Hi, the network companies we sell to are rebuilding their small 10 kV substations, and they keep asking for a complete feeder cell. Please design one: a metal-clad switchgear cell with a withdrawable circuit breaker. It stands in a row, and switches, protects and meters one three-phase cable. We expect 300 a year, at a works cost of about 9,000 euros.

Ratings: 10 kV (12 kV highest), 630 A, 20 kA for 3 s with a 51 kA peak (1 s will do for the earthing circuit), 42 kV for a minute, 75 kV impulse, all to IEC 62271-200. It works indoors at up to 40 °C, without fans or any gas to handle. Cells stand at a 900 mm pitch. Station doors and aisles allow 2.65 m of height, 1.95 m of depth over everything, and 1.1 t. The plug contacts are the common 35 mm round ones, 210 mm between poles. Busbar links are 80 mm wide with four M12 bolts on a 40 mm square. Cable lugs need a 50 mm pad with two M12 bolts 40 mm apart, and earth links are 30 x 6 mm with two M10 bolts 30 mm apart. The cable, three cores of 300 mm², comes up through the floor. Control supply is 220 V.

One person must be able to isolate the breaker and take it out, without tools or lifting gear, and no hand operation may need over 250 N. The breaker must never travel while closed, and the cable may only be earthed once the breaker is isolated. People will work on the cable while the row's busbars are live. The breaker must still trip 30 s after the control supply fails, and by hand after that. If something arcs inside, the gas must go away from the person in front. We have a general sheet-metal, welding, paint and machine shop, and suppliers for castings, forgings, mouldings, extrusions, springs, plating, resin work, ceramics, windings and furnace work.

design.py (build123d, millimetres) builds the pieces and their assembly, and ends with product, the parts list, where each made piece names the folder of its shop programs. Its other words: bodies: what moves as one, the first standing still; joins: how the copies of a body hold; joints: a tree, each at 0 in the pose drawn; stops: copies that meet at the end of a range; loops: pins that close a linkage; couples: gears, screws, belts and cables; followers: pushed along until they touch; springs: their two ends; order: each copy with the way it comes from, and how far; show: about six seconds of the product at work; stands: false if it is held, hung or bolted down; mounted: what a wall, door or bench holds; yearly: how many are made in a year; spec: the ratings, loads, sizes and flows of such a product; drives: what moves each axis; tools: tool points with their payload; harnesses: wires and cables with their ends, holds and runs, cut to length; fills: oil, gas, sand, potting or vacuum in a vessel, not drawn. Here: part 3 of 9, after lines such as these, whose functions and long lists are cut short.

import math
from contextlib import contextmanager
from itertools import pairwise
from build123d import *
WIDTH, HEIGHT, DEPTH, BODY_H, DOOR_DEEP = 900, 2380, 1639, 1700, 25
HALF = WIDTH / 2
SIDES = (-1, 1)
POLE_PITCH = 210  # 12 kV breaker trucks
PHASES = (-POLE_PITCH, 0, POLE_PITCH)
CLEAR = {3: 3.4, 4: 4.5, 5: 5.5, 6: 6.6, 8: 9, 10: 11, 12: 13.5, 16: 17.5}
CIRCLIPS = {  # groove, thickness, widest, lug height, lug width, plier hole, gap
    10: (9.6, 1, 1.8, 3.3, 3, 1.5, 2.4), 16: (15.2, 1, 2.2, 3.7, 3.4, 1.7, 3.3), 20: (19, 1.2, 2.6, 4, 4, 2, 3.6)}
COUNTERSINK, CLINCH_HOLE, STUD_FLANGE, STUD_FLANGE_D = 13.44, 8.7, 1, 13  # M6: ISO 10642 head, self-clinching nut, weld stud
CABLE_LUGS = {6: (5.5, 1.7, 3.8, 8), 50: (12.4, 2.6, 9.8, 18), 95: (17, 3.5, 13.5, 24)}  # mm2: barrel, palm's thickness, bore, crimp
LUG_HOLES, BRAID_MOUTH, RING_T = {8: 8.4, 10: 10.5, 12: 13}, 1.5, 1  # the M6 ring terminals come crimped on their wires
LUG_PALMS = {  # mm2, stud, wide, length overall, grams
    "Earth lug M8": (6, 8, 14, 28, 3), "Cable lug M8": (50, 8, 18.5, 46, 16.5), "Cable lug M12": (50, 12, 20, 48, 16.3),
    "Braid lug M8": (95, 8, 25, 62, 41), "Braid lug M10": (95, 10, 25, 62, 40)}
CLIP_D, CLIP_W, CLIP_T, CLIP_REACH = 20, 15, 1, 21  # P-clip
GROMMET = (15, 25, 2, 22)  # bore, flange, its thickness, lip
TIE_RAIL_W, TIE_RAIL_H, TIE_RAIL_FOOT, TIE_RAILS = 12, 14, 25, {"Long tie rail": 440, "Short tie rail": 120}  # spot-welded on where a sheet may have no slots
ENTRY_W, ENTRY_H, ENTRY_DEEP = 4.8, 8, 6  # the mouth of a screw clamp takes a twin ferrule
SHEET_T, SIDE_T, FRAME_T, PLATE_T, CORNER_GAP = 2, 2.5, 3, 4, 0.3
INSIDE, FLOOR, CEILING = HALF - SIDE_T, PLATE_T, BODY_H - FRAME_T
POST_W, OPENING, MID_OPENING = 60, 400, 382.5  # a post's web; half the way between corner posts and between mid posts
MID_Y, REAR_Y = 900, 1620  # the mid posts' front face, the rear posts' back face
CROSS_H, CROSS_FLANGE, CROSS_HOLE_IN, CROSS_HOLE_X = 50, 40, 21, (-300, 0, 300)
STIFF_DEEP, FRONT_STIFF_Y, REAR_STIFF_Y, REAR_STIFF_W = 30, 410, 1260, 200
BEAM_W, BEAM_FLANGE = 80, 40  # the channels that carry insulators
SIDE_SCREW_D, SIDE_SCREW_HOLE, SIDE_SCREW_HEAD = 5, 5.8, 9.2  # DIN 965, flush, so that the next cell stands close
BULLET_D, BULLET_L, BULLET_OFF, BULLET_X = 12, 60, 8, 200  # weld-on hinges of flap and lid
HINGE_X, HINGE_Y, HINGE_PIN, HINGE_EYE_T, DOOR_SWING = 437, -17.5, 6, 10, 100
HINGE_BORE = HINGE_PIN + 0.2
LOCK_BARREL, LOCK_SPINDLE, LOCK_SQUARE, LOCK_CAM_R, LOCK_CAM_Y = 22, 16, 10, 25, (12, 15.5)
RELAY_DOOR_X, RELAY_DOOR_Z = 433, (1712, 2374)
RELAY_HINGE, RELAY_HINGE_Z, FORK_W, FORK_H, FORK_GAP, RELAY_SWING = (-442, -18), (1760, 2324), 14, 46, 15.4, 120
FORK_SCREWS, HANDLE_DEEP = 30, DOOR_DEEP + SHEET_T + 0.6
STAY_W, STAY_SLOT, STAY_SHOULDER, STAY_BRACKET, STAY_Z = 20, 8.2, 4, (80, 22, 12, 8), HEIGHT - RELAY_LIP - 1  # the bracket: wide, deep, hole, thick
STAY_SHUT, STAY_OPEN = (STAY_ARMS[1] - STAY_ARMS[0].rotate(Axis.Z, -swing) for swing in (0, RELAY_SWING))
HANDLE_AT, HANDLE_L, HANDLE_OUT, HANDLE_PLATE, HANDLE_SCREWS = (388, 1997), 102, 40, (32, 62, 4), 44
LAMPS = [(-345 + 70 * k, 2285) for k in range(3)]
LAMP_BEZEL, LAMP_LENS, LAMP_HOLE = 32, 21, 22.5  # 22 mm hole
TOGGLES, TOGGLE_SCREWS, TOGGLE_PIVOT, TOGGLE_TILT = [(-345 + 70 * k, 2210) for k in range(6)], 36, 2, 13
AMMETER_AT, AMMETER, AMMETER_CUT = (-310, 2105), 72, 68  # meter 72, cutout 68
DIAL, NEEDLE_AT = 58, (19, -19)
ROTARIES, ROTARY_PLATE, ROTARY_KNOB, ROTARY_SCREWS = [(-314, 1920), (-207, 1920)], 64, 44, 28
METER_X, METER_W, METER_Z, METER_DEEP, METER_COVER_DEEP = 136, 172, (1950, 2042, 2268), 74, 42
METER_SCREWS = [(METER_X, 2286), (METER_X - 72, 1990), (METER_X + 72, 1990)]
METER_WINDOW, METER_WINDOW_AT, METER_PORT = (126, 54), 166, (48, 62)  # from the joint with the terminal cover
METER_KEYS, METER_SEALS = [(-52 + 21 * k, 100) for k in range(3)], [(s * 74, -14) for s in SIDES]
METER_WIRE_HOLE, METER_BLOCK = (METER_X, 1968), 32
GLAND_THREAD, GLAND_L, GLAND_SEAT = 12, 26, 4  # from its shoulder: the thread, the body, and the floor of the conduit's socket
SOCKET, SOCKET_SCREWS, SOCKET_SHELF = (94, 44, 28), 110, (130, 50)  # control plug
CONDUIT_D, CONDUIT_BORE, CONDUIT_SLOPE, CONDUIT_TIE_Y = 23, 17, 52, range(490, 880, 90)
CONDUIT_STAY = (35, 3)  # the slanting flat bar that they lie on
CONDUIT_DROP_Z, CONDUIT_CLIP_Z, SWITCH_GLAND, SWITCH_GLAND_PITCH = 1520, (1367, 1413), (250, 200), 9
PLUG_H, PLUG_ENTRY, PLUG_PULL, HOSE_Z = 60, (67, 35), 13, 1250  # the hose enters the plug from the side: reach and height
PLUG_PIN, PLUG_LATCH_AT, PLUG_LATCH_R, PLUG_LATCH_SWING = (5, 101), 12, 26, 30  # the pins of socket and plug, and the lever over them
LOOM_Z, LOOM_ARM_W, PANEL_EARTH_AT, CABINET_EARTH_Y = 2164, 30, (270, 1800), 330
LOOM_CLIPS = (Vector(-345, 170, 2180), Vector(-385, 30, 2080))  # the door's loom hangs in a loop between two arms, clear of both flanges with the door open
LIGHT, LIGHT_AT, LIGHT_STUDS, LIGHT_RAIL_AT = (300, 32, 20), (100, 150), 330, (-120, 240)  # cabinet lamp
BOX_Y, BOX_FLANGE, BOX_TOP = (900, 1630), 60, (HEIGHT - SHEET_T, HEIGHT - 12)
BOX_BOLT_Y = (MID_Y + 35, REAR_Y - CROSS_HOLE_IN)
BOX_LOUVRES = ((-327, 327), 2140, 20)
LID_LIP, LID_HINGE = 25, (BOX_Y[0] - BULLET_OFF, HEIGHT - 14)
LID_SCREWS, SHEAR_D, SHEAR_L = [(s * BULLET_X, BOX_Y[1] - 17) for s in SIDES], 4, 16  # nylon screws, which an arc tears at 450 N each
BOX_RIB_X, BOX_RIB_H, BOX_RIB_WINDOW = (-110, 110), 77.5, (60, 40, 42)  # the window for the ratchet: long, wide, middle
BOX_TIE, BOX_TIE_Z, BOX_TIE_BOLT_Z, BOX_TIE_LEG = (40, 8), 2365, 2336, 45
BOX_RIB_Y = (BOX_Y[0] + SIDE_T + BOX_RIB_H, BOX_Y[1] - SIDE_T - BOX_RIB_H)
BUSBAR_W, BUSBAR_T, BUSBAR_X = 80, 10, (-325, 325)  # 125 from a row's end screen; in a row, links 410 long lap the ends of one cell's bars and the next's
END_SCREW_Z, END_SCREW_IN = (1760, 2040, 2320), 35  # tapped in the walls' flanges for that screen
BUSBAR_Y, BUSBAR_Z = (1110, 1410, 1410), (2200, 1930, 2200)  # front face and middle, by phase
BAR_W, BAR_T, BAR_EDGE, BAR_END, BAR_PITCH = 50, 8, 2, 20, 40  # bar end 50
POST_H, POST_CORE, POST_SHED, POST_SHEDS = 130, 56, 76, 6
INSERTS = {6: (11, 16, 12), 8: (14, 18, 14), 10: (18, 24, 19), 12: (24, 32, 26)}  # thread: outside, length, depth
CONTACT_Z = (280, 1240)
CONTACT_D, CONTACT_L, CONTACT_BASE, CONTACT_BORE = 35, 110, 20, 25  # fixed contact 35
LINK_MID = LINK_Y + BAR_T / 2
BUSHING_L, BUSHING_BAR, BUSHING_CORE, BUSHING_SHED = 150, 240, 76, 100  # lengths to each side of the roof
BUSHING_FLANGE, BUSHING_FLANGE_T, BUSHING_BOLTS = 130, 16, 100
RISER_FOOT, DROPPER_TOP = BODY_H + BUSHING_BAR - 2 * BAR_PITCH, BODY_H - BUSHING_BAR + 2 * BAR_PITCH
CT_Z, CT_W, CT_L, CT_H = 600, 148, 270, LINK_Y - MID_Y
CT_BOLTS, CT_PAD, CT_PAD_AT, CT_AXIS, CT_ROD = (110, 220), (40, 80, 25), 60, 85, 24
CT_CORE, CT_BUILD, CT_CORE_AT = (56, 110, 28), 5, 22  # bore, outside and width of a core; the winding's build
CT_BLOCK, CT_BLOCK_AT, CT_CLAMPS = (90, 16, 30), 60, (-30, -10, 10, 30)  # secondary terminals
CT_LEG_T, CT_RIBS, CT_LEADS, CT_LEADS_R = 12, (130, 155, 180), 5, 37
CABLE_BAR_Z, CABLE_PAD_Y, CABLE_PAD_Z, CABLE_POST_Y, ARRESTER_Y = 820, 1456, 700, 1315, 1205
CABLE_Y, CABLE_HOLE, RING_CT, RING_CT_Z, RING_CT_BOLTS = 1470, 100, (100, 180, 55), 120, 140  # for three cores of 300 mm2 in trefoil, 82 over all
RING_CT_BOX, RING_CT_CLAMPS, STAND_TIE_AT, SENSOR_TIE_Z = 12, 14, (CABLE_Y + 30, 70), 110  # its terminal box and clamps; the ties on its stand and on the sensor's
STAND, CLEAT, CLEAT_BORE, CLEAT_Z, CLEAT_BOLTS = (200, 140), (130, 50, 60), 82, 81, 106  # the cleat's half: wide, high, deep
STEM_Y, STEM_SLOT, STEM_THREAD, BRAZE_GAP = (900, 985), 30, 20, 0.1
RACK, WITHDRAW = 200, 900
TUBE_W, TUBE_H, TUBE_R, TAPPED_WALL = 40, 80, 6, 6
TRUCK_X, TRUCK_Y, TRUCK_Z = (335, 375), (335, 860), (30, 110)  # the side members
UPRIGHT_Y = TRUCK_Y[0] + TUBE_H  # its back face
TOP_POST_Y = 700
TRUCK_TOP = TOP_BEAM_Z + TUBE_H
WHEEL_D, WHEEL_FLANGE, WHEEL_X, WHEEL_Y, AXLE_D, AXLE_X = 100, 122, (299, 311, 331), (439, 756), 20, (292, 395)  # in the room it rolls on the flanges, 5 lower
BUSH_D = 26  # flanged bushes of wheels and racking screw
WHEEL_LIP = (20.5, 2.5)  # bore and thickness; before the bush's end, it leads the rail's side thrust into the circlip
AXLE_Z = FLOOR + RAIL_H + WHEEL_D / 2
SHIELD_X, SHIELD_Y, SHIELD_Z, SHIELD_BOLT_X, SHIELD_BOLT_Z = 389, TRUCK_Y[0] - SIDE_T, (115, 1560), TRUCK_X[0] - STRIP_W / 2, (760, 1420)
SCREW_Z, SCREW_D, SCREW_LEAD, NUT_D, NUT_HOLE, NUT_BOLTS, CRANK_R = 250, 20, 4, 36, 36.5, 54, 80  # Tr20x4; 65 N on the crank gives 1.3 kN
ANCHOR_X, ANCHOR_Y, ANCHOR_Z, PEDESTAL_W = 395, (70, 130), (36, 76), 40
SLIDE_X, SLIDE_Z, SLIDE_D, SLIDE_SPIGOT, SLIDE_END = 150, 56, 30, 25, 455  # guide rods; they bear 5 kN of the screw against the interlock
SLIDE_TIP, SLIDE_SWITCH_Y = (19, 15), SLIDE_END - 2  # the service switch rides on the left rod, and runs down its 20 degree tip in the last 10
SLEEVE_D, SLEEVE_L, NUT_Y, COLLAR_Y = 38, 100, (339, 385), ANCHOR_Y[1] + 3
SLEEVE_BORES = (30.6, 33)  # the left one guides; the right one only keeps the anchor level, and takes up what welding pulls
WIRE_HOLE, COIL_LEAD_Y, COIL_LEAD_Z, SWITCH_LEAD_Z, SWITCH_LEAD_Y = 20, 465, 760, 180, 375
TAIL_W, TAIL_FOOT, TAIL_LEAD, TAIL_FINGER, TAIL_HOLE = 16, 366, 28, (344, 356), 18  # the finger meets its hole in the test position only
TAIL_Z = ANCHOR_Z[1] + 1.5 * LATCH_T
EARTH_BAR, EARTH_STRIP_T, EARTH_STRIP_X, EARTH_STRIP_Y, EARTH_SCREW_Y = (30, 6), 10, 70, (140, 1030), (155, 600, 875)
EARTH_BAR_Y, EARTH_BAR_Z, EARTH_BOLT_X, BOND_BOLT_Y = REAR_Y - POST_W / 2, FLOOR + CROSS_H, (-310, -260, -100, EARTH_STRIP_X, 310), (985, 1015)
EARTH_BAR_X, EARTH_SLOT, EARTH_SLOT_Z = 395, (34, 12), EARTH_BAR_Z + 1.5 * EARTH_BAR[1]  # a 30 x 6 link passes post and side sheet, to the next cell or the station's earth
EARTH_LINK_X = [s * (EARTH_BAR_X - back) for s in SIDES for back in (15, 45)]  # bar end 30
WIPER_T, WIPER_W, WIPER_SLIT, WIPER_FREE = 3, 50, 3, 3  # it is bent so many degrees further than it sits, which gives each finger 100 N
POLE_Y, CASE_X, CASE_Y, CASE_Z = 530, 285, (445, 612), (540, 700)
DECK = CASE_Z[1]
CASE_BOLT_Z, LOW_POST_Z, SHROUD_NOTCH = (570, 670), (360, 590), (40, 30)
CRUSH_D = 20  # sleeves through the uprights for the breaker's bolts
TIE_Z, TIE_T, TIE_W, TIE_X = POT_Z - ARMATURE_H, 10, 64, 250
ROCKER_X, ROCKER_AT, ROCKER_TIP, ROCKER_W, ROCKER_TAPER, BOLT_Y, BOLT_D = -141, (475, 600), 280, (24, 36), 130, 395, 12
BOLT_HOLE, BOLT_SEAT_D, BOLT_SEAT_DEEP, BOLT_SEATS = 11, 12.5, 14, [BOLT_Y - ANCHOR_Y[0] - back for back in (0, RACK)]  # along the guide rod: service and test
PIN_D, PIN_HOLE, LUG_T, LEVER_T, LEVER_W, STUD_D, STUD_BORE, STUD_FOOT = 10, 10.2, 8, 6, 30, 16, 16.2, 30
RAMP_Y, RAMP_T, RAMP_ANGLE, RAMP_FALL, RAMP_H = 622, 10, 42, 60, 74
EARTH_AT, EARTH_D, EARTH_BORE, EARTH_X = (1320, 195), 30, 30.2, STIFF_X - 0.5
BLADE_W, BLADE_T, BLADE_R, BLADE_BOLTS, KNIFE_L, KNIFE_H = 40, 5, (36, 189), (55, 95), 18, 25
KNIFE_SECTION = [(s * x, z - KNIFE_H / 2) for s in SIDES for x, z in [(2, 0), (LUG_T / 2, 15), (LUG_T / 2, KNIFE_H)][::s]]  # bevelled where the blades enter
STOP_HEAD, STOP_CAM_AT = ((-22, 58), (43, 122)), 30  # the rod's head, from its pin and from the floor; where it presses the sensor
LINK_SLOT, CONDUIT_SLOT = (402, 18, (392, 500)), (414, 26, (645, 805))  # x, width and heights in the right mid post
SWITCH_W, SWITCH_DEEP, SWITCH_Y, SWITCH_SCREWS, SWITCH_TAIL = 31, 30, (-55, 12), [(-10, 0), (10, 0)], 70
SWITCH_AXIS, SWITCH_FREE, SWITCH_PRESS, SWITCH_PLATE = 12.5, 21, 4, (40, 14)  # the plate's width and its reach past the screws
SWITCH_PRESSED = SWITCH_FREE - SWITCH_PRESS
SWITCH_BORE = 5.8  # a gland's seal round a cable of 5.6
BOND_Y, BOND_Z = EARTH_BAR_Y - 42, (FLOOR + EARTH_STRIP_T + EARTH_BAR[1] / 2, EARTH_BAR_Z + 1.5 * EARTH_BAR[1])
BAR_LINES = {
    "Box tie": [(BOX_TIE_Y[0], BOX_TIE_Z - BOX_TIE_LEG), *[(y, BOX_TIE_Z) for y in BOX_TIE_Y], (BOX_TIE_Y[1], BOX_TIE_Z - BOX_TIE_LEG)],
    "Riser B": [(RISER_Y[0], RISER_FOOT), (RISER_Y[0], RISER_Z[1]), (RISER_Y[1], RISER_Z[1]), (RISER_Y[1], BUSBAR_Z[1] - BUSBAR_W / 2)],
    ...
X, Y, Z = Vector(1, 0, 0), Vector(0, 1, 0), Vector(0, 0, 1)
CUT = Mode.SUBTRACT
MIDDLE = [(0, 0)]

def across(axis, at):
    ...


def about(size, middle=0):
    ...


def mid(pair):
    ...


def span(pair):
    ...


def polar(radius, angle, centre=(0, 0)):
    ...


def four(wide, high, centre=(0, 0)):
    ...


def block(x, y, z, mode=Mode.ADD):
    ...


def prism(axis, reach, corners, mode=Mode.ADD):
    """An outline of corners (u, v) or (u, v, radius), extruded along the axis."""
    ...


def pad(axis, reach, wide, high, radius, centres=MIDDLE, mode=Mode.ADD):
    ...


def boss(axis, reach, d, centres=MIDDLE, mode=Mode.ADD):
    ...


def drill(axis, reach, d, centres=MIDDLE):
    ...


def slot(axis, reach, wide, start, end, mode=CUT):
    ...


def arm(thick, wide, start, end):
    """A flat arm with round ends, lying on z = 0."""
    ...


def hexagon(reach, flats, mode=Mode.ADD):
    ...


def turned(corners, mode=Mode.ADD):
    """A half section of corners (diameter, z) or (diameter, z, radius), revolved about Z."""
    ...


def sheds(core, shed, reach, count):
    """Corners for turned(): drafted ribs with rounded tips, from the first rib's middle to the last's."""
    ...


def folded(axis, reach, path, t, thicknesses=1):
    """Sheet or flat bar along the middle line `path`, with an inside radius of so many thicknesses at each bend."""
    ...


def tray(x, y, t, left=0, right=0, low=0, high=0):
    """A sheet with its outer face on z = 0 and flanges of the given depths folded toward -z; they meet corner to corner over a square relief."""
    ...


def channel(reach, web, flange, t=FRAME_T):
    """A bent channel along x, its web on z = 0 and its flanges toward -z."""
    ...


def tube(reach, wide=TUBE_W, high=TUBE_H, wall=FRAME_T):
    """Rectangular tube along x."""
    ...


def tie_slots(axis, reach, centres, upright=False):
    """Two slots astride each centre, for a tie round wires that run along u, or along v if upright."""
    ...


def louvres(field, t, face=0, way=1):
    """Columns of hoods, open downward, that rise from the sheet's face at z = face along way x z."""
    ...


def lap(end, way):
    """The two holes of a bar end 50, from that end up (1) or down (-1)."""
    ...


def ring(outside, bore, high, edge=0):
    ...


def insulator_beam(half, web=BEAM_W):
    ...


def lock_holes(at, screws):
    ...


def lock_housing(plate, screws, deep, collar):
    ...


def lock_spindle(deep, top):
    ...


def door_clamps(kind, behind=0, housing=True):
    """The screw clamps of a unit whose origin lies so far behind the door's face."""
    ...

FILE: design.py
def make_relay_door():
    through = (-SHEET_T, 0)
    with BuildPart() as part:
        tray((-RELAY_DOOR_X, RELAY_DOOR_X), RELAY_DOOR_Z, SHEET_T, DOOR_DEEP, DOOR_DEEP, DOOR_DEEP, DOOR_DEEP)
        drill("Z", through, LAMP_HOLE, LAMPS)
        drill("Z", through, WIRE_HOLE, [METER_WIRE_HOLE])
        drill("Z", through, 20.5, TOGGLES)
        drill("Z", through, CLEAR[3], [(x, v) for x, z in TOGGLES for v in about(TOGGLE_SCREWS, z)])
        block(about(AMMETER_CUT, AMMETER_AT[0]), about(AMMETER_CUT, AMMETER_AT[1]), through, CUT)
        drill("Z", through, 10, ROTARIES)
        drill("Z", through, CLEAR[4], METER_SCREWS + [(u, z) for x, z in ROTARIES for u in about(ROTARY_SCREWS, x)])
        lock_holes(HANDLE_AT, HANDLE_SCREWS)
    return part.part


def make_hinge_fork():
    back = -RELAY_HINGE[1]
    with BuildPart() as part:
        boss("Z", about(FORK_H), FORK_W)
        block(about(FORK_W), (0, back), about(FORK_H))
        block(about(FORK_W), (-FORK_W, FORK_W / 2 + 1), about(FORK_GAP), CUT)
        drill("Z", about(FORK_H), HINGE_PIN)
        drill("Y", (back - 11, back), 4, [(0, z) for z in about(FORK_SCREWS)])
    return part.part


def make_hinge_lug():
    reach = -RELAY_DOOR_X - RELAY_HINGE[0]
    with BuildPart() as part:
        boss("Z", about(FORK_GAP - 0.4), 12)
        block((0, reach), about(12), about(FORK_GAP - 0.4))
        drill("Z", about(FORK_GAP), HINGE_BORE)
    return part.part


def make_stay_bracket():
    wide, deep, hole, thick = STAY_BRACKET
    with BuildPart() as part:
        prism("Z", (0, thick), [(-wide / 2, -hole), (wide / 2, -hole), (wide / 2, deep - hole, 10), (-wide / 2, deep - hole, 10)])
        drill("Z", (0, thick), 6)
    return part.part


def make_door_stay():  # the slot's far end stops the open door
    far = STAY_OPEN.length - (STAY_SLOT - 8) / 2
    with BuildPart() as part:
        arm(FRAME_T, STAY_W, (0, 0), (far + 5, 0))
        drill("Z", (0, FRAME_T), STAY_SLOT)
        slot("Z", (0, FRAME_T), STAY_SLOT, (STAY_SHUT.length - 3, 0), (far, 0))
    return part.part


def make_handle_housing():
    return lock_housing(HANDLE_PLATE, HANDLE_SCREWS, HANDLE_DEEP, 10)


def make_door_handle():
    seat = HANDLE_PLATE[2] + 10
    rows = [(13, 12, 8, -1), (0, 24, 16, 0), (-0.3 * HANDLE_L, 19, 11, 4), (-0.65 * HANDLE_L, 14, 8, 10), (-HANDLE_L, 8, 5, 13)]  # place, wide, thick, lift
    with BuildPart() as part:
        for y, wide, thick, lift in rows:
            with BuildSketch(across("Y", y)):
                with Locations((0, HANDLE_OUT + lift)):
                    Ellipse(wide / 2, thick / 2)
        loft()
        boss("Z", (seat, HANDLE_OUT), 19)
        lock_spindle(HANDLE_DEEP, seat)
    return part.part


def make_handle_tongue():
    with BuildPart() as part:
        arm(span(LOCK_CAM_Y), 22, (0, 0), (36, 0))
        block(about(LOCK_SQUARE), about(LOCK_SQUARE), (0, span(LOCK_CAM_Y)), CUT)
    return part.part


def make_lamp_body():  # 22 mm device
    with BuildPart() as part:
        turned([(0, -42), (22, -42), (22, 0), (LAMP_BEZEL, 0), (LAMP_BEZEL, 4, 1.5), (0, 4)])
        door_clamps("lamp", housing=False)
    return part.part


def make_lamp_lens():
    with BuildPart() as part:
        turned([(0, 4), (LAMP_LENS, 4), (LAMP_LENS, 9, 4), (0, 9)])
    return part.part


def make_lamp_nut():
    return ring(29, 22, 5)


def make_toggle_case():
    with BuildPart() as part:
        pad("Z", (-26, -SHEET_T), 24, TOGGLE_SCREWS + 10, 3)
        turned([(0, -SHEET_T), (20, -SHEET_T), (20, 3), (14, 6), (0, 6)])
        drill("Z", (-3, 6), 8.7)
        drill("Z", (-12, 0), 3, [(0, v) for v in about(TOGGLE_SCREWS)])
        door_clamps("toggle")
    return part.part


def make_toggle_lever():
    with BuildPart() as part:
        Sphere(4.3)
        turned([(0, 0), (4, 0), (6.5, 17, 2.5), (0, 17)])
    return part.part


def make_ammeter_case():
    with BuildPart() as part:
        pad("Z", (0, 6), AMMETER, AMMETER, 2)
        block(about(AMMETER_CUT - 1), about(AMMETER_CUT - 1), (-45, 0))
        block(about(DIAL), about(DIAL), (3, 6), CUT)
        boss("Z", (3, 4.8), 8, [NEEDLE_AT])
        slot("Z", (4.2, 4.7), 1, NEEDLE_AT, polar(35, 180, NEEDLE_AT), Mode.ADD)  # the needle, at nought
        door_clamps("ammeter")
    return part.part


def make_ammeter_dial():
    with BuildPart() as part:
        block(about(DIAL), about(DIAL), (3, 4))
        drill("Z", (3, 4), 8.4, [NEEDLE_AT])
        for angle in range(90, 181, 15):
            slot("Z", (3.7, 4), 0.8, polar(37, angle, NEEDLE_AT), polar(42, angle, NEEDLE_AT))
    return part.part


def make_ammeter_glass():
    with BuildPart() as part:
        block(about(DIAL), about(DIAL), (5, 6))
    return part.part


def make_ammeter_clip():
    with BuildPart() as part:
        pad("Z", (-12, 0), AMMETER + 2, AMMETER + 2, 2)
        block(about(AMMETER_CUT - 1), about(AMMETER_CUT - 1), (-12, 0), CUT)
    return part.part


def make_rotary_plate():
    screws = [(u, 0) for u in about(ROTARY_SCREWS)]
    with BuildPart() as part:
        pad("Z", (0, 6), ROTARY_PLATE, ROTARY_PLATE, 4)
        fillet(part.edges().group_by(Axis.Z)[-1], 1)
        drill("Z", (0, 6), 8.1)
        drill("Z", (0, 6), CLEAR[4], screws)
        drill("Z", (2, 6), 9, screws)
        for angle in (30, 90, 150):
            slot("Z", (5.6, 6), 1, polar(25, angle), polar(28, angle))
    return part.part


def make_rotary_body():
    with BuildPart() as part:
        pad("Z", (-20, 0), 48, 48, 4)
        turned([(0, -58), (44, -58), *sheds(44, 54, (-50, -28), 3), (44, -20), (0, -20)])  # contact stages
        drill("Z", (-14, 0), 8.1)
        drill("Z", (-12, 0), 4, [(u, 0) for u in about(ROTARY_SCREWS)])
        door_clamps("rotary", SHEET_T)
    return part.part


def make_rotary_knob():
    with BuildPart() as part:
        turned([(0, -15), (8, -15), (8, 6), (ROTARY_KNOB, 6), (ROTARY_KNOB - 2, 13, 2), (0, 13)])
        prism("Z", (13, 30), [(-7, -ROTARY_KNOB / 2, 3), (7, -ROTARY_KNOB / 2, 3), (4, ROTARY_KNOB / 2 - 2, 3), (-4, ROTARY_KNOB / 2 - 2, 3)])
        fillet(part.edges().group_by(Axis.Z)[-1], 2)
    return part.part


def make_meter_case():  # its origin is the middle of the joint with the terminal cover
    high = METER_Z[2] - METER_Z[1]
    screws = [(x - METER_X, z - METER_Z[1]) for x, z in METER_SCREWS]
    with BuildPart() as part:
        pad("Z", (0, METER_DEEP), METER_W, high, 5, [(0, high / 2)])
        fillet(part.edges().group_by(Axis.Z)[-1], 3)
        block(about(METER_W - 12), (-METER_BLOCK, 0), (0, METER_COVER_DEEP - 2))  # terminal block
        door_clamps("meter", housing=False)
        for x, v in screws:
            arm(3, 14, (x, v), (x, 0))  # hanger and feet
        drill("Z", (0, 3), CLEAR[4], screws)
        pad("Z", (METER_DEEP - 3, METER_DEEP), *METER_WINDOW, 3, [(0, METER_WINDOW_AT)], CUT)
        pad("Z", (METER_DEEP - 2, METER_DEEP), 14, 14, 2, METER_KEYS, CUT)
        drill("Z", (METER_DEEP - 1.5, METER_DEEP), 28, [METER_PORT])
        drill("Z", (METER_DEEP - 4, METER_DEEP), 5, [(u, METER_PORT[1]) for u in about(9, METER_PORT[0])])
        drill("Z", (METER_COVER_DEEP - 14, METER_COVER_DEEP), 4, METER_SEALS)
    return part.part


def make_meter_display():
    with BuildPart() as part:
        pad("Z", (0, 1), *METER_WINDOW, 3)
    return part.part


def make_meter_key():
    with BuildPart() as part:
        pad("Z", (0, 4), 11, 11, 2)
    return part.part


def make_meter_cover():
    low = METER_Z[0] - METER_Z[1]
    with BuildPart() as part:
        pad("Z", (0, METER_COVER_DEEP), METER_W - 4, -low, 3, [(0, low / 2)])
        fillet(part.edges().group_by(Axis.Z)[-1], 2)
        block(about(METER_W - 8), (low + 2, 0), (0, METER_COVER_DEEP - 2), CUT)
        drill("Z", (0, METER_COVER_DEEP), CLEAR[4], METER_SEALS)
    return part.part


def gland(body_d):  # gland M25
    hexagon((0, 8), 30)
    boss("Z", (-GLAND_THREAD, 0), 25)
    boss("Z", (0, GLAND_L), body_d)


def make_conduit_gland():  # its throat is rounded where the wires leave
    throat, socket = CONDUIT_BORE + 2, CONDUIT_D + 0.2
    with BuildPart() as part:
        gland(CONDUIT_D + 5)
        drill("Z", (-GLAND_THREAD, GLAND_L), throat)
        drill("Z", (GLAND_SEAT, GLAND_L), socket)
        fillet(part.edges().group_by(Axis.Z)[0].sort_by(SortBy.RADIUS)[0], 2)
    return part.part

def make_cable_gland():
    with BuildPart() as part:
        gland(25)
        drill("Z", (-GLAND_THREAD, GLAND_L), SWITCH_BORE, four(SWITCH_GLAND_PITCH, SWITCH_GLAND_PITCH))
    return part.part


def conduit_height(y):
    """Midway between the two slanting conduits."""
    return mid(CONDUIT_SLOT[2]) + (MID_Y + POST_W / 2 - y) * math.tan(math.radians(CONDUIT_SLOPE))


def make_conduit_stay():  # it lies under z = 0, and is mitred to stand between the front stiffener and the mid post
    (wide, thick), slope = CONDUIT_STAY, math.radians(CONDUIT_SLOPE)
    long, mitre = (MID_Y - FRONT_STIFF_Y - POST_W / 2) / math.cos(slope), thick * math.tan(slope)
    with BuildPart() as part:
        prism("X", (0, wide), [(0, 0), (-long, 0), (mitre - long, -thick), (mitre, -thick)])
    return part.part


def make_cable_tie():  # round both conduits and their stay, which lies toward y
    (wide, thick), r = CONDUIT_STAY, CONDUIT_D / 2
    reach = CONDUIT_D * math.cos(math.radians(CONDUIT_SLOPE)) + r
    with BuildPart() as part:
        with BuildSketch() as loop:
            Polygon((-r, -reach), (r, -reach), (wide - r, reach), (wide - r, reach + thick), (-r, reach + thick), align=None)
            fillet(loop.vertices().group_by(Axis.Y)[0], r)
            inside = loop.sketch_local
            offset(amount=1.2)
            add(inside, mode=CUT)
        extrude(amount=2.4, both=True)
        block((-r - 5, -r), about(6), about(7))
    return part.part


def make_control_socket():
    long, wide, high = SOCKET
    with BuildPart() as part:
        pad("Z", (0, 4), SOCKET_SCREWS + 14, wide, 4)
        pad("Z", (0, high), long, wide, 5)
        boss("X", about(PLUG_PIN[1]), PLUG_PIN[0], [(0, PLUG_LATCH_AT)])
        pad("Z", (high - 14, high), long - 10, wide - 10, 3, mode=CUT)
        drill("Z", (0, 10), 26)
        drill("Z", (0, 4), CLEAR[4], [(u, 0) for u in about(SOCKET_SCREWS)])
    return part.part


def make_control_plug():
    (long, wide, high), (reach, entry) = SOCKET, PLUG_ENTRY
    with BuildPart() as part:
        pad("Z", (-PLUG_PULL, 0), long - 10.1, wide - 10.1, 3)
        pad("Z", (0, PLUG_H), long, wide, 5)
        chamfer(part.edges().group_by(Axis.Z)[-1], 4)
        boss("X", about(PLUG_PIN[1]), PLUG_PIN[0], [(0, PLUG_LATCH_AT + PLUG_LATCH_R - high)])
        boss("X", (0, reach), 30, [(0, entry)])
        drill("X", (reach - 15, reach), CONDUIT_D + 0.2, [(0, entry)])
    return part.part


def make_plug_latch():  # x is its pivot
    outside, reach, eye = about(SOCKET[0] + 5), PLUG_LATCH_R + 6, PLUG_PIN[0] + 0.1
    hook = CenterArc((0, 0), PLUG_LATCH_R - 0.05, 90 - PLUG_LATCH_SWING, PLUG_LATCH_SWING)
    with BuildPart() as part:
        prism("X", outside, [(6, -7, 5), (6, reach, 2), (-reach, reach), (-reach, 14), (-4, -7, 5)])
        block(about(SOCKET[0] + 1), (2 - reach, reach), (-reach, reach), CUT)
        drill("X", outside, eye)
        with BuildSketch(across("X", outside[0])):
            SlotArc(hook, eye)
        extrude(amount=span(outside), dir=X, mode=CUT)
    return part.part


def make_cabinet_lamp():
    long, wide, high = LIGHT
    with BuildPart() as part:
        pad("Z", (0, 2), LIGHT_STUDS + 20, wide, 4)
        prism("X", about(long), [(-wide / 2, 0), (wide / 2, 0), (wide / 2, high, 12), (-wide / 2, high, 12)])
        drill("Z", (0, 2), CLEAR[6], [(x, 0) for x in about(LIGHT_STUDS)])
    return part.part


# ---------------------------------------------------------------- Position switches and wiring parts
def make_switch_body():
    with BuildPart() as part:
        pad("Z", (0, SWITCH_DEEP), SWITCH_W, span(SWITCH_Y), 2, [(0, mid(SWITCH_Y))])
        block(about(SWITCH_W - 3), (SWITCH_Y[0] + 3, -9), about(1, SWITCH_DEEP), CUT)  # lid
        boss("Y", (-SWITCH_TAIL, SWITCH_Y[0]), 22, [(0, SWITCH_DEEP / 2)])  # gland
        drill("Z", (0, SWITCH_DEEP), 4.3, SWITCH_SCREWS)
        drill("Y", (-3, SWITCH_Y[1]), 8.1, [(0, SWITCH_AXIS)])
    return part.part


def make_switch_plunger():
    with BuildPart() as part:
        turned([(0, 0), (8, 0, 3.5), (8, SWITCH_PRESSED), (0, SWITCH_PRESSED)])
    return part.part


def switch_plate(back, ahead=SWITCH_PLATE[1], left=SWITCH_PLATE[0] / 2, right=SWITCH_PLATE[0] / 2):
    with BuildPart() as part:
        block((-left, right), (-back, ahead), (-PLATE_T, 0))
        drill("Z", (-PLATE_T, 0), 4, SWITCH_SCREWS)
    return part.part


def make_switch_plate():
    return switch_plate(40)


def make_switch_stand():
    return switch_plate(40, STOP_HEAD[1][1] + SWITCH_PRESSED - FLOOR)


def make_switch_hanger():
    return switch_plate(DECK - PLATE_T - TIE_Z - SWITCH_PRESSED)


def make_lid_switch_plate():
    return switch_plate(40, SWITCH_PRESSED - SIDE_T)


def make_open_switch_plate():
    return switch_plate(40, right=CASE_Y[0] - BOLT_Y)


def make_service_switch_plate():  # its front edge is set against the guide sleeve
    sleeve_side = math.sqrt((SLEEVE_D / 2) ** 2 - SWITCH_AXIS ** 2)
    return switch_plate(30, round(SLIDE_D / 2 + SWITCH_PRESSED - sleeve_side - 0.1, 1), left=SLIDE_SWITCH_Y - TRUCK_Y[0] - TUBE_W)


def tie_rail(piece):  # its two feet lie on z = 0
    leg, sole = (TIE_RAILS[piece] - SHEET_T) / 2, SHEET_T / 2
    half = [(leg, TIE_RAIL_H - sole), (leg, sole), (leg + TIE_RAIL_FOOT, sole)]
    with BuildPart() as part:
        folded("Y", about(TIE_RAIL_W), [(-u, v) for u, v in reversed(half)] + half, SHEET_T)
    return part.part


def make_long_tie_rail():
    return tie_rail("Long tie rail")


def make_short_tie_rail():
    return tie_rail("Short tie rail")


def make_door_loom_arm():  # the clip's screw stands on the origin
    reach = LOOM_CLIPS[1].Y + DOOR_DEEP - SHEET_T
    with BuildPart() as part:
        prism("Z", (-PLATE_T, 0), [(CLIP_REACH - reach, -LOOM_ARM_W / 2), (CLIP_REACH, -LOOM_ARM_W / 2, 8), (CLIP_REACH, LOOM_ARM_W / 2, 8), (CLIP_REACH - reach, LOOM_ARM_W / 2)])
        drill("Z", (-PLATE_T, 0), 6)
    return part.part


def make_weld_stud():
    with BuildPart() as part:
        turned([(0, 0), (STUD_FLANGE_D, 0), (STUD_FLANGE_D, STUD_FLANGE), (6, STUD_FLANGE), (6, 15.5), (5, 16), (0, 16)])
    return part.part


def make_clinch_nut():
    with BuildPart() as part:
        turned([(6, -0.9), (CLINCH_HOLE, -0.9), (CLINCH_HOLE, 0), (11, 0), (11, 4), (6, 4)])
    return part.part


def lug_socket(piece):
    """How deep the barrel is open: a braid comes with its ends pressed in."""
    return BRAID_MOUTH if piece.startswith("Braid") else CABLE_LUGS[LUG_PALMS[piece][0]][3]


def cable_lug(piece):  # lug M8 to M12, a tube pressed flat; the wire leaves along x
    section, stud_d, wide, long, _ = LUG_PALMS[piece]
    barrel, thick, bore, crimp = CABLE_LUGS[section]
    end = long - wide / 2
    flat = 0.75 * (end - crimp)  # room for the nut's flange or the washer
    with BuildPart() as part:
        boss("Z", (0, thick), wide)
        block((0, flat + 0.1), about(wide), (0, thick))
        for x, broad, high, radius in ((flat, wide, thick, thick / 5), (end - crimp, barrel, barrel, barrel / 2 - 0.02)):
            with BuildSketch(Plane.YZ.offset(x)):
                with Locations((0, high / 2)):
                    RectangleRounded(broad, high, radius)
        loft()
        boss("X", (end - crimp, end), barrel, [(0, barrel / 2)])
        drill("X", (end - lug_socket(piece), end), bore, [(0, barrel / 2)])
        drill("Z", (barrel / 2, barrel + 1), 1.6, [(end - crimp + 1.3, 0)])  # to see that the wire is home
        drill("Z", (0, thick), LUG_HOLES[stud_d])
    return part.part


def p_clip(d):  # the screw stands on the origin, the bundle runs along y
    centre = [(CLIP_REACH, d / 2 + CLIP_T)]
    with BuildPart() as part:
        boss("Z", (0, 2 * CLIP_T), CLIP_W)
        block((0, CLIP_REACH), about(CLIP_W), (0, 2 * CLIP_T))
        boss("Y", about(CLIP_W), d + 2 * CLIP_T, centre)
        drill("Y", about(CLIP_W), d, centre)
        drill("Z", (0, 2 * CLIP_T), 6.4)
    return part.part


def make_cable_clip():
    return p_clip(CLIP_D)


def make_conduit_clip():
    return p_clip(CONDUIT_D)


def grommet(wall):  # the sheet's face lies on z = 0; the tapered lip is pushed through from there
    bore, flange, thick, lip = GROMMET
    with BuildPart() as part:
        turned([(bore, thick, 0.5), (flange, thick, 1), (flange, 0), (WIRE_HOLE, 0), (WIRE_HOLE, -wall), (lip, -wall), (WIRE_HOLE - 2, -wall - 3), (bore, -wall - 3, 0.5)])
    return part.part


# ---------------------------------------------------------------- Busbar box
def box_wall(top, bolts_in):
    tray((-HALF, HALF), (BODY_H, top), SIDE_T, BOX_FLANGE, BOX_FLANGE, BOX_FLANGE, BOX_FLANGE / 2)
    drill("Y", (BODY_H, BODY_H + SIDE_T), CLEAR[8], [(x, -bolts_in) for x in CROSS_HOLE_X])
    drill("X", (-HALF, HALF), SIDE_SCREW_D, [(z, -END_SCREW_IN) for z in END_SCREW_Z])


def make_box_front_wall():
    with BuildPart() as part:
        box_wall(BOX_TOP[0], BOX_BOLT_Y[0] - BOX_Y[0])
    return part.part


def make_box_rear_wall():
    with BuildPart() as part:
        box_wall(BOX_TOP[1], BOX_Y[1] - BOX_BOLT_Y[1])
        louvres(BOX_LOUVRES, SIDE_T)
        drill("Y", (BOX_TOP[1] - SIDE_T, BOX_TOP[1]), SHEAR_D, [(x, y - BOX_Y[1]) for x, y in LID_SCREWS])
    return part.part


def make_box_lid():
    with BuildPart() as part:
        tray((-HALF, HALF), (-BULLET_OFF - SHEET_T, DEPTH - LID_HINGE[0]), SHEET_T, low=LID_LIP)
        drill("Z", (-SHEET_T, 0), CLEAR[SHEAR_D], [(x, y - LID_HINGE[0]) for x, y in LID_SCREWS])
    return part.part


def make_lid_buffer():
    return ring(20, CLEAR[SHEAR_D], BOX_TOP[0] - BOX_TOP[1], 0.6)


def make_box_rib():  # with the wall it makes a closed section, which bears the busbars in a short circuit
    (long, wide, middle), heights = BOX_RIB_WINDOW, sorted(set(BUSBAR_Z))
    with BuildPart() as part:
        channel((BODY_H + 2 * SIDE_T, BOX_TOP[1] - 2 * SIDE_T), BEAM_W, BOX_RIB_H, PLATE_T)
        pad("Y", about(BEAM_W), long, wide, 10, [(z, -middle) for z in (*heights, BOX_TIE_BOLT_Z - long / 4)], CUT)
        drill("Z", (-PLATE_T, 0), CLEAR[12], [(z, 0) for z in heights])
        drill("Z", (-PLATE_T, 0), CLEAR[8], [(BOX_TIE_BOLT_Z, 0)])
    return part.part


def make_box_tie():
    wide, thick = BOX_TIE
    with BuildPart() as part:
        folded("X", about(wide), BAR_LINES["Box tie"], thick, 1.5)
        drill("Y", BOX_RIB_Y, 8, [(0, BOX_TIE_BOLT_Z)])
    return part.part


def busbar(phase):
    with BuildPart() as part:
        pad("X", BUSBAR_X, BUSBAR_W, BUSBAR_T, BAR_EDGE)
        holes = [(PHASES[phase], v) for v in about(BAR_PITCH)] + [(x, 0) for x in BOX_RIB_X]
        ends = [p for x, inward in zip(BUSBAR_X, (1, -1)) for p in four(BAR_PITCH, BAR_PITCH, (x + inward * BAR_PITCH, 0))]  # bar end 80
        drill("Z", about(BUSBAR_T), CLEAR[12], holes + ends)
    return part.part


def make_busbar_a():
    return busbar(0)


def make_busbar_b():
    return busbar(1)


def make_busbar_c():
    return busbar(2)


# ---------------------------------------------------------------- Insulators and main circuit
def insert(thread):
    outside, long, deep = INSERTS[thread]
    with BuildPart() as part:
        boss("Z", (-long, 0), outside)  # knurled
        drill("Z", (-deep, 0), thread)
    return part.part


def insert_seats(thread, face, way, centres=MIDDLE):
    outside, long, _ = INSERTS[thread]
    drill("Z", sorted((face, face - way * long)), outside, centres)


def make_post_insulator():
    with BuildPart() as part:
        turned([(0, 0), (POST_CORE, 0), *sheds(POST_CORE, POST_SHED, (17.5, POST_H - 17.5), POST_SHEDS), (POST_CORE, POST_H), (0, POST_H)])
        insert_seats(12, 0, -1)
        insert_seats(12, POST_H, 1)
    return part.part


def make_surge_arrester():
    with BuildPart() as part:
        turned([(0, 0), (48, 0), *sheds(48, 90, (25, POST_H - 25), 4), (48, POST_H), (0, POST_H)])
        drill("Z", (0, 24), 12)
        drill("Z", (POST_H - 24, POST_H), 12)
    return part.part


def make_bushing():
    core, end = BUSHING_CORE, BUSHING_L
    with BuildPart() as part:
        turned([(0, -end), (core, -end, 4), *sheds(core, BUSHING_SHED, (20 - end, -42), 5), *sheds(core, BUSHING_SHED, (42, end - 20), 5), (core, end, 4), (0, end)])
        pad("Z", (0, BUSHING_FLANGE_T), BUSHING_FLANGE, BUSHING_FLANGE, 14)
        drill("Z", (0, BUSHING_FLANGE_T), CLEAR[8], four(BUSHING_BOLTS, BUSHING_BOLTS))
        pad("Z", (-end, end), BAR_W, BAR_T, BAR_EDGE, mode=CUT)
    return part.part


def bar(path, through_y=(), through_z=()):
    """Round-edged copper 50 x 8 along a middle line (y, z) that begins upright; holes are given by where they cross that line."""
    with BuildPart() as part:
        with BuildLine(Plane.YZ):
            if len(path) > 2:
                FilletPolyline(*path, radius=1.5 * BAR_T)
            else:
                Line(*path)
        with BuildSketch(Plane((0, *path[0]))):
            RectangleRounded(BAR_W, BAR_T, BAR_EDGE)
        sweep()
        for y, z in through_y:
            drill("Y", about(BAR_T, y), CLEAR[12], [(0, z)])
        for y, z in through_z:
            drill("Z", about(BAR_T, z), CLEAR[12], [(0, y)])
    return part.part


def make_bushing_bar():
    ends = [(0, -BUSHING_BAR), (0, BUSHING_BAR)]
    return bar(ends, lap(ends[0], 1) + lap(ends[1], -1))


def make_riser_a():
    path = [(LINK_MID, RISER_FOOT), (LINK_MID, BUSBAR_Z[0] + BUSBAR_W / 2)]
    return bar(path, lap(path[0], 1) + lap(path[-1], -1))


def make_riser_b():
    path = BAR_LINES["Riser B"]
    return bar(path, lap(path[0], 1) + lap(path[-1], 1))


def make_riser_c():
    path = BAR_LINES["Riser C"]
    return bar(path, lap(path[0], 1) + lap(path[-1], -1))


def make_dropper():
    path = [(LINK_MID, CONTACT_Z[1] - BAR_W / 2), (LINK_MID, DROPPER_TOP)]
    return bar(path, [(LINK_MID, CONTACT_Z[1])] + lap(path[-1], -1))


def make_lower_link():
    path = [(LINK_MID, EARTH_AT[1] - BLADE_W / 2), (LINK_MID, CT_Z - CT_PAD_AT + BAR_PITCH)]
    return bar(path, [(LINK_MID, CONTACT_Z[0])] + lap(path[-1], -1))


def make_earthing_knife():
    with BuildPart() as part:
        prism("Y", (0, KNIFE_L), KNIFE_SECTION)
    return part.part


def make_cable_bar():
    path = BAR_LINES["Cable bar"]
    return bar(path, lap(path[0], 1) + lap(path[-1], 1), [(ARRESTER_Y, CABLE_BAR_Z), (CABLE_POST_Y, CABLE_BAR_Z)])


def make_fixed_contact():
    with BuildPart() as part:
        turned([(CLEAR[12], 0), (CONTACT_D, 0), (CONTACT_D, CONTACT_L, 4), (CONTACT_BORE, CONTACT_L), (CONTACT_BORE, CONTACT_BASE), (CLEAR[12], CONTACT_BASE)])
    return part.part


def ct_pad(side, mode):
    wide, long, thick = CT_PAD
    block(about(wide), about(long, side * CT_PAD_AT), (CT_H - thick, CT_H), mode)


def ct_leg(side, mode):
    wide, _, thick = CT_PAD
    block(about(wide), about(CT_LEG_T, side * CT_PAD_AT), (CT_AXIS - wide / 2, CT_H - thick), mode)


def make_ct_terminal():
    with BuildPart() as part:
        ct_pad(1, Mode.ADD)
        drill("Z", (CT_H - 21, CT_H), 12, [(0, y) for y in about(BAR_PITCH, CT_PAD_AT)])
    return part.part


def make_ct_leg():
    with BuildPart() as part:
        ct_leg(1, Mode.ADD)
        drill("Y", about(CT_LEG_T, CT_PAD_AT), CT_ROD + BRAZE_GAP, [(0, CT_AXIS)])
    return part.part


def make_ct_primary():
    with BuildPart() as part:
        boss("Z", about(2 * CT_PAD_AT + CT_LEG_T), CT_ROD)
    return part.part


def make_ct_core():
    return ring(CT_CORE[1], CT_CORE[0], CT_CORE[2])


def make_ct_winding():  # 120 turns: 600/5 A
    bore, outside, wide = CT_CORE
    with BuildPart() as part:
        boss("Z", (-CT_BUILD, wide + CT_BUILD), outside + 2 * CT_BUILD)
        drill("Z", (-CT_BUILD, wide + CT_BUILD), bore - 2 * CT_BUILD)
        turned([(bore, 0), (outside, 0), (outside, wide), (bore, wide)], CUT)
        drill("Z", (wide, wide + CT_BUILD), 2 * CT_LEADS, [(0, CT_LEADS_R)])  # where the leads leave
    return part.part


def make_ct_body():
    (bore, outside, wide), leads = CT_CORE, [(0, CT_AXIS - CT_LEADS_R)]
    with BuildPart() as part:
        pad("Z", (0, CT_H - 3), CT_W, CT_L, 12)
        fillet(part.edges().group_by(Axis.Z)[-1], 10)
        for z in CT_RIBS:
            pad("Z", about(8, z), CT_W + 14, CT_L + 14, 19)
        insert_seats(10, 0, -1, four(*CT_BOLTS))
        drill("Y", about(2 * CT_PAD_AT), CT_ROD, [(0, CT_AXIS)])
        for side in SIDES:
            ct_pad(side, CUT)
            ct_leg(side, CUT)
            with BuildSketch(across("Y", side * CT_CORE_AT)):
                with Locations((0, CT_AXIS)):
                    Circle(outside / 2 + CT_BUILD)
                    Circle(bore / 2 - CT_BUILD, mode=CUT)
            extrude(amount=wide / 2 + CT_BUILD, both=True, mode=CUT)
            boss("Y", about(CT_BUILD, side * CT_CORE_AT + (wide + CT_BUILD) / 2), 2 * CT_LEADS, leads)
        drill("Y", (-CT_CORE_AT, CT_L / 2), CT_LEADS, leads)  # the leads' way to the terminals
    return part.part


def make_ct_terminal_block():
    long, high, wide = CT_BLOCK
    with BuildPart() as part:
        pad("Z", (0, high), long, wide, 3)
        drill("Z", (high - 6, high), 9, [(x, 0) for x in CT_CLAMPS])
    return part.part


def make_ring_ct_stand():  # the apron in front carries the cleat
    (wide, deep), legs, front = STAND, RING_CT_Z - FLOOR, -CLEAT[2] - FRAME_T
    with BuildPart() as part:
        tray(about(wide), (front, front + deep), FRAME_T, legs, legs, low=RING_CT_Z - CLEAT_Z + CLEAT[1] / 2)
        drill("Y", (front, front + FRAME_T), CLEAR[8], [(x, CLEAT_Z - RING_CT_Z) for x in about(CLEAT_BOLTS)])
        drill("Z", (-FRAME_T, 0), CLEAT_BORE + 10)
        tie_slots("X", (0, wide / 2), [(STAND_TIE_AT[0] - CABLE_Y, STAND_TIE_AT[1] - RING_CT_Z)], upright=True)
        drill("Z", (-FRAME_T, 0), CLEAR[8], [(x, 0) for x in about(RING_CT_BOLTS)])
    return part.part


def make_earth_fault_ct():
    bore, outside, high = RING_CT
    with BuildPart() as part:
        turned([(bore, 0, 4), (outside, 0, 4), (outside, high, 10), (bore, high, 10)])
        block(about(2 * RING_CT_BOX, outside / 2), about(50), (10, high - 10))
        for y in about(RING_CT_CLAMPS):
            block(about(2 * ENTRY_DEEP, outside / 2 + RING_CT_BOX), about(ENTRY_W, y), about(ENTRY_H, high / 2), CUT)
        drill("Z", (0, 16), 8, [(x, 0) for x in about(RING_CT_BOLTS)])
    return part.part


def make_cleat_half():  # z = 0 is the parting face
    wide, high, deep = CLEAT
    with BuildPart() as part:
        pad("Z", (0, deep), wide, high, 8)
        drill("Y", about(high), CLEAT_BORE)
        drill("Z", (0, deep), CLEAR[8], [(x, 0) for x in about(CLEAT_BOLTS)])
    return part.part


def make_cable_seal():  # a tapered sleeve, cut to the cable at site
    with BuildPart() as part:
        turned([(CABLE_HOLE - 6, -FLOOR), (CABLE_HOLE, -FLOOR), (CABLE_HOLE, 0), (CABLE_HOLE + 20, 0), (CABLE_HOLE + 20, 4), (CABLE_HOLE, 4), (50, 25), (0, 25), (0, 22), (48, 22), (CABLE_HOLE - 6, 3)])
    return part.part


def make_earth_bar():
    with BuildPart() as part:
        block(about(2 * EARTH_BAR_X), about(EARTH_BAR[0]), (0, EARTH_BAR[1]))
        drill("Z", (0, EARTH_BAR[1]), CLEAR[8], [(x, 0) for x in EARTH_BOLT_X])
        drill("Z", (0, EARTH_BAR[1]), CLEAR[10], [(x, 0) for x in EARTH_LINK_X])
    return part.part


def make_arrester_strip():
    wide, thick = EARTH_BAR
    with BuildPart() as part:
        block(about(2 * (POLE_PITCH + BAR_END)), about(wide), (0, thick))
        drill("Z", (0, thick), CLEAR[12], [(x, 0) for x in PHASES])
    return part.part


def countersunk(face, centres, hole=CLEAR[6], head=COUNTERSINK):  # for ISO 10642 M6, unless other sizes are given
    with Locations(*[(u, v, face) for u, v in centres]):
        CounterSinkHole(hole / 2, head / 2, counter_sink_angle=90)


def make_earth_strip():
    with BuildPart() as part:
        block(about(EARTH_BAR[0]), EARTH_STRIP_Y, (0, EARTH_STRIP_T))
        countersunk(EARTH_STRIP_T, [(0, y) for y in EARTH_SCREW_Y])
        drill("Z", (0, EARTH_STRIP_T), CLEAR[6], [(0, y) for y in BOND_BOLT_Y])
    return part.part


def make_earth_bond():
    wide, thick = EARTH_BAR
    with BuildPart() as part:
        folded("X", about(wide), BAR_LINES["Earth bond"], thick)
        drill("Z", about(thick, BOND_Z[0]), CLEAR[6], [(0, y) for y in BOND_BOLT_Y])
        drill("Z", about(thick, BOND_Z[1]), CLEAR[8], [(0, EARTH_BAR_Y)])
    return part.part


# ---------------------------------------------------------------- Truck
def make_truck_side():
    with BuildPart() as part:
        tube(TRUCK_Y)
        drill("Y", about(TUBE_W), AXLE_D, [(y, AXLE_Z - mid(TRUCK_Z)) for y in WHEEL_Y])
        drill("Y", about(TUBE_W), TAIL_HOLE, [(mid(TAIL_FINGER) + RACK, TAIL_Z - mid(TRUCK_Z))])
    return part.part


def truck_member():
    tube(about(2 * TRUCK_X[0]), wall=TAPPED_WALL)
    drill("Z", (-TUBE_H / 2, 0), 6, [(x, 0) for x in about(WIPER_W / 2, EARTH_STRIP_X)])


def make_truck_front_member():
    with BuildPart() as part:
        truck_member()
        drill("Y", about(TUBE_W), SLEEVE_D, [(s * SLIDE_X, SLIDE_Z - mid(TRUCK_Z)) for s in SIDES])
        drill("Z", (0, TUBE_H / 2), 4, [(x, ANCHOR_Y[1] + RACK + SWITCH_PRESSED - TRUCK_Y[0] - TUBE_W / 2) for x, _ in SWITCH_SCREWS])
    return part.part


def make_truck_rear_member():
    with BuildPart() as part:
        truck_member()
    return part.part


def make_nut_member():
    with BuildPart() as part:
        tube(about(2 * TRUCK_X[0]), wall=TAPPED_WALL)
        drill("Y", about(TUBE_W), NUT_HOLE)
        drill("Y", (0, TUBE_W / 2), 6, [(x, 0) for x in about(NUT_BOLTS)])
        drill("Y", (-TUBE_W / 2, 0), 6, [(s * SHIELD_BOLT_X, 0) for s in SIDES])
    return part.part


def upright():
    tube((TRUCK_Z[1], TRUCK_TOP))
    drill("Z", about(TUBE_H), CRUSH_D, [(z, 0) for z in CASE_BOLT_Z])


def make_left_upright():  # the truck's wires run inside it
    with BuildPart() as part:
        upright()
        drill("Z", (0, TUBE_H / 2), 25, [(HOSE_Z, 0)])  # gland M25
        drill("Z", (-TUBE_H / 2, 0), WIRE_HOLE, [(COIL_LEAD_Z, 0)])
        drill("Y", (-TUBE_W / 2, 0), WIRE_HOLE, [(SWITCH_LEAD_Z, UPRIGHT_Y - TUBE_H / 2 - SWITCH_LEAD_Y)])
    return part.part


def make_right_upright():
    with BuildPart() as part:
        upright()
    return part.part


def make_tube_plug():
    wide, high = TUBE_W - 2 * FRAME_T, TUBE_H - 2 * FRAME_T
    with BuildPart() as part:
        pad("Z", (0, 3), TUBE_W, TUBE_H, TUBE_R)
        chamfer(part.edges().group_by(Axis.Z)[-1], 1)
        pad("Z", (-14, 0), wide, high, TUBE_R - FRAME_T)
        pad("Z", (-14, 0), wide - 4, high - 4, 1, mode=CUT)
    return part.part


def make_crush_sleeve():
    return ring(CRUSH_D, CLEAR[10], TUBE_H)


def make_truck_arm():
    with BuildPart() as part:
        tube((0, TOP_POST_Y + BEAM_W / 2 - UPRIGHT_Y))
    return part.part


def make_truck_post():
    with BuildPart() as part:
        tube((0, LOW_POST_Z[0] + BEAM_W / 2 - TRUCK_Z[1]))
    return part.part


def make_truck_beam():
    return insulator_beam(TRUCK_X[0])

def sleeve(bore):
    with BuildPart() as part:
        boss("Z", (0, SLEEVE_L), SLEEVE_D)
        chamfer(part.edges().filter_by(GeomType.CIRCLE), 1)
        drill("Z", (0, SLEEVE_L), bore)
        drill("X", about(SLEEVE_D), BOLT_HOLE, [(0, BOLT_Y - TRUCK_Y[0])])  # for the interlock bolt, or for grease
    return part.part


def make_guide_sleeve():
    return sleeve(SLEEVE_BORES[0])


def make_floating_sleeve():
    return sleeve(SLEEVE_BORES[1])


def make_bolt_guide():
    with BuildPart() as part:
        prism("Z", (0, LEVER_T), [(-15, TRUCK_Y[0] + TUBE_W - BOLT_Y), (15, TRUCK_Y[0] + TUBE_W - BOLT_Y), (15, 15, 8), (-15, 15, 8)])
        drill("Z", (0, LEVER_T), BOLT_D + 0.3)
    return part.part


def make_shutter_ramp():  # its origin is the corner where the slope begins
    run, front = RAMP_FALL / math.tan(math.radians(RAMP_ANGLE)), UPRIGHT_Y - TUBE_H / 2 - RAMP_Y
    with BuildPart() as part:
        prism("Z", (0, RAMP_T), [(front, -RAMP_H), (run, -RAMP_H), (run, -RAMP_FALL), (0, 0, 10), (front, 0)])
    return part.part


def make_axle():
    groove = WHEEL_X[0] - AXLE_X[0] - 0.2
    with BuildPart() as part:
        turned([(0, 0), (AXLE_D - 2, 0), (AXLE_D, 1), (AXLE_D, span(AXLE_X) - 2), (AXLE_D - 4, span(AXLE_X)), (0, span(AXLE_X))])
        circlip_groove(AXLE_D, groove - CIRCLIPS[AXLE_D][1] - 0.1)
    return part.part


def make_wheel():
    flange, wide = WHEEL_X[1] - WHEEL_X[0], WHEEL_X[2] - WHEEL_X[0]
    bore, lip = WHEEL_LIP
    with BuildPart() as part:
        turned([(bore, 0), (WHEEL_FLANGE, 0, 1.5), (WHEEL_FLANGE, flange - 2, 1.5), (WHEEL_D, flange), (WHEEL_D, wide, 1.5), (BUSH_D + 1, wide), (BUSH_D, wide - 1.5),
                (BUSH_D, lip), (bore, lip)])
    return part.part


def make_flanged_bush():  # 20 x 26 x 32
    with BuildPart() as part:
        turned([(20.06, -29), (BUSH_D, -29), (BUSH_D, 0), (32, 0), (32, 3), (20.06, 3)])
    return part.part
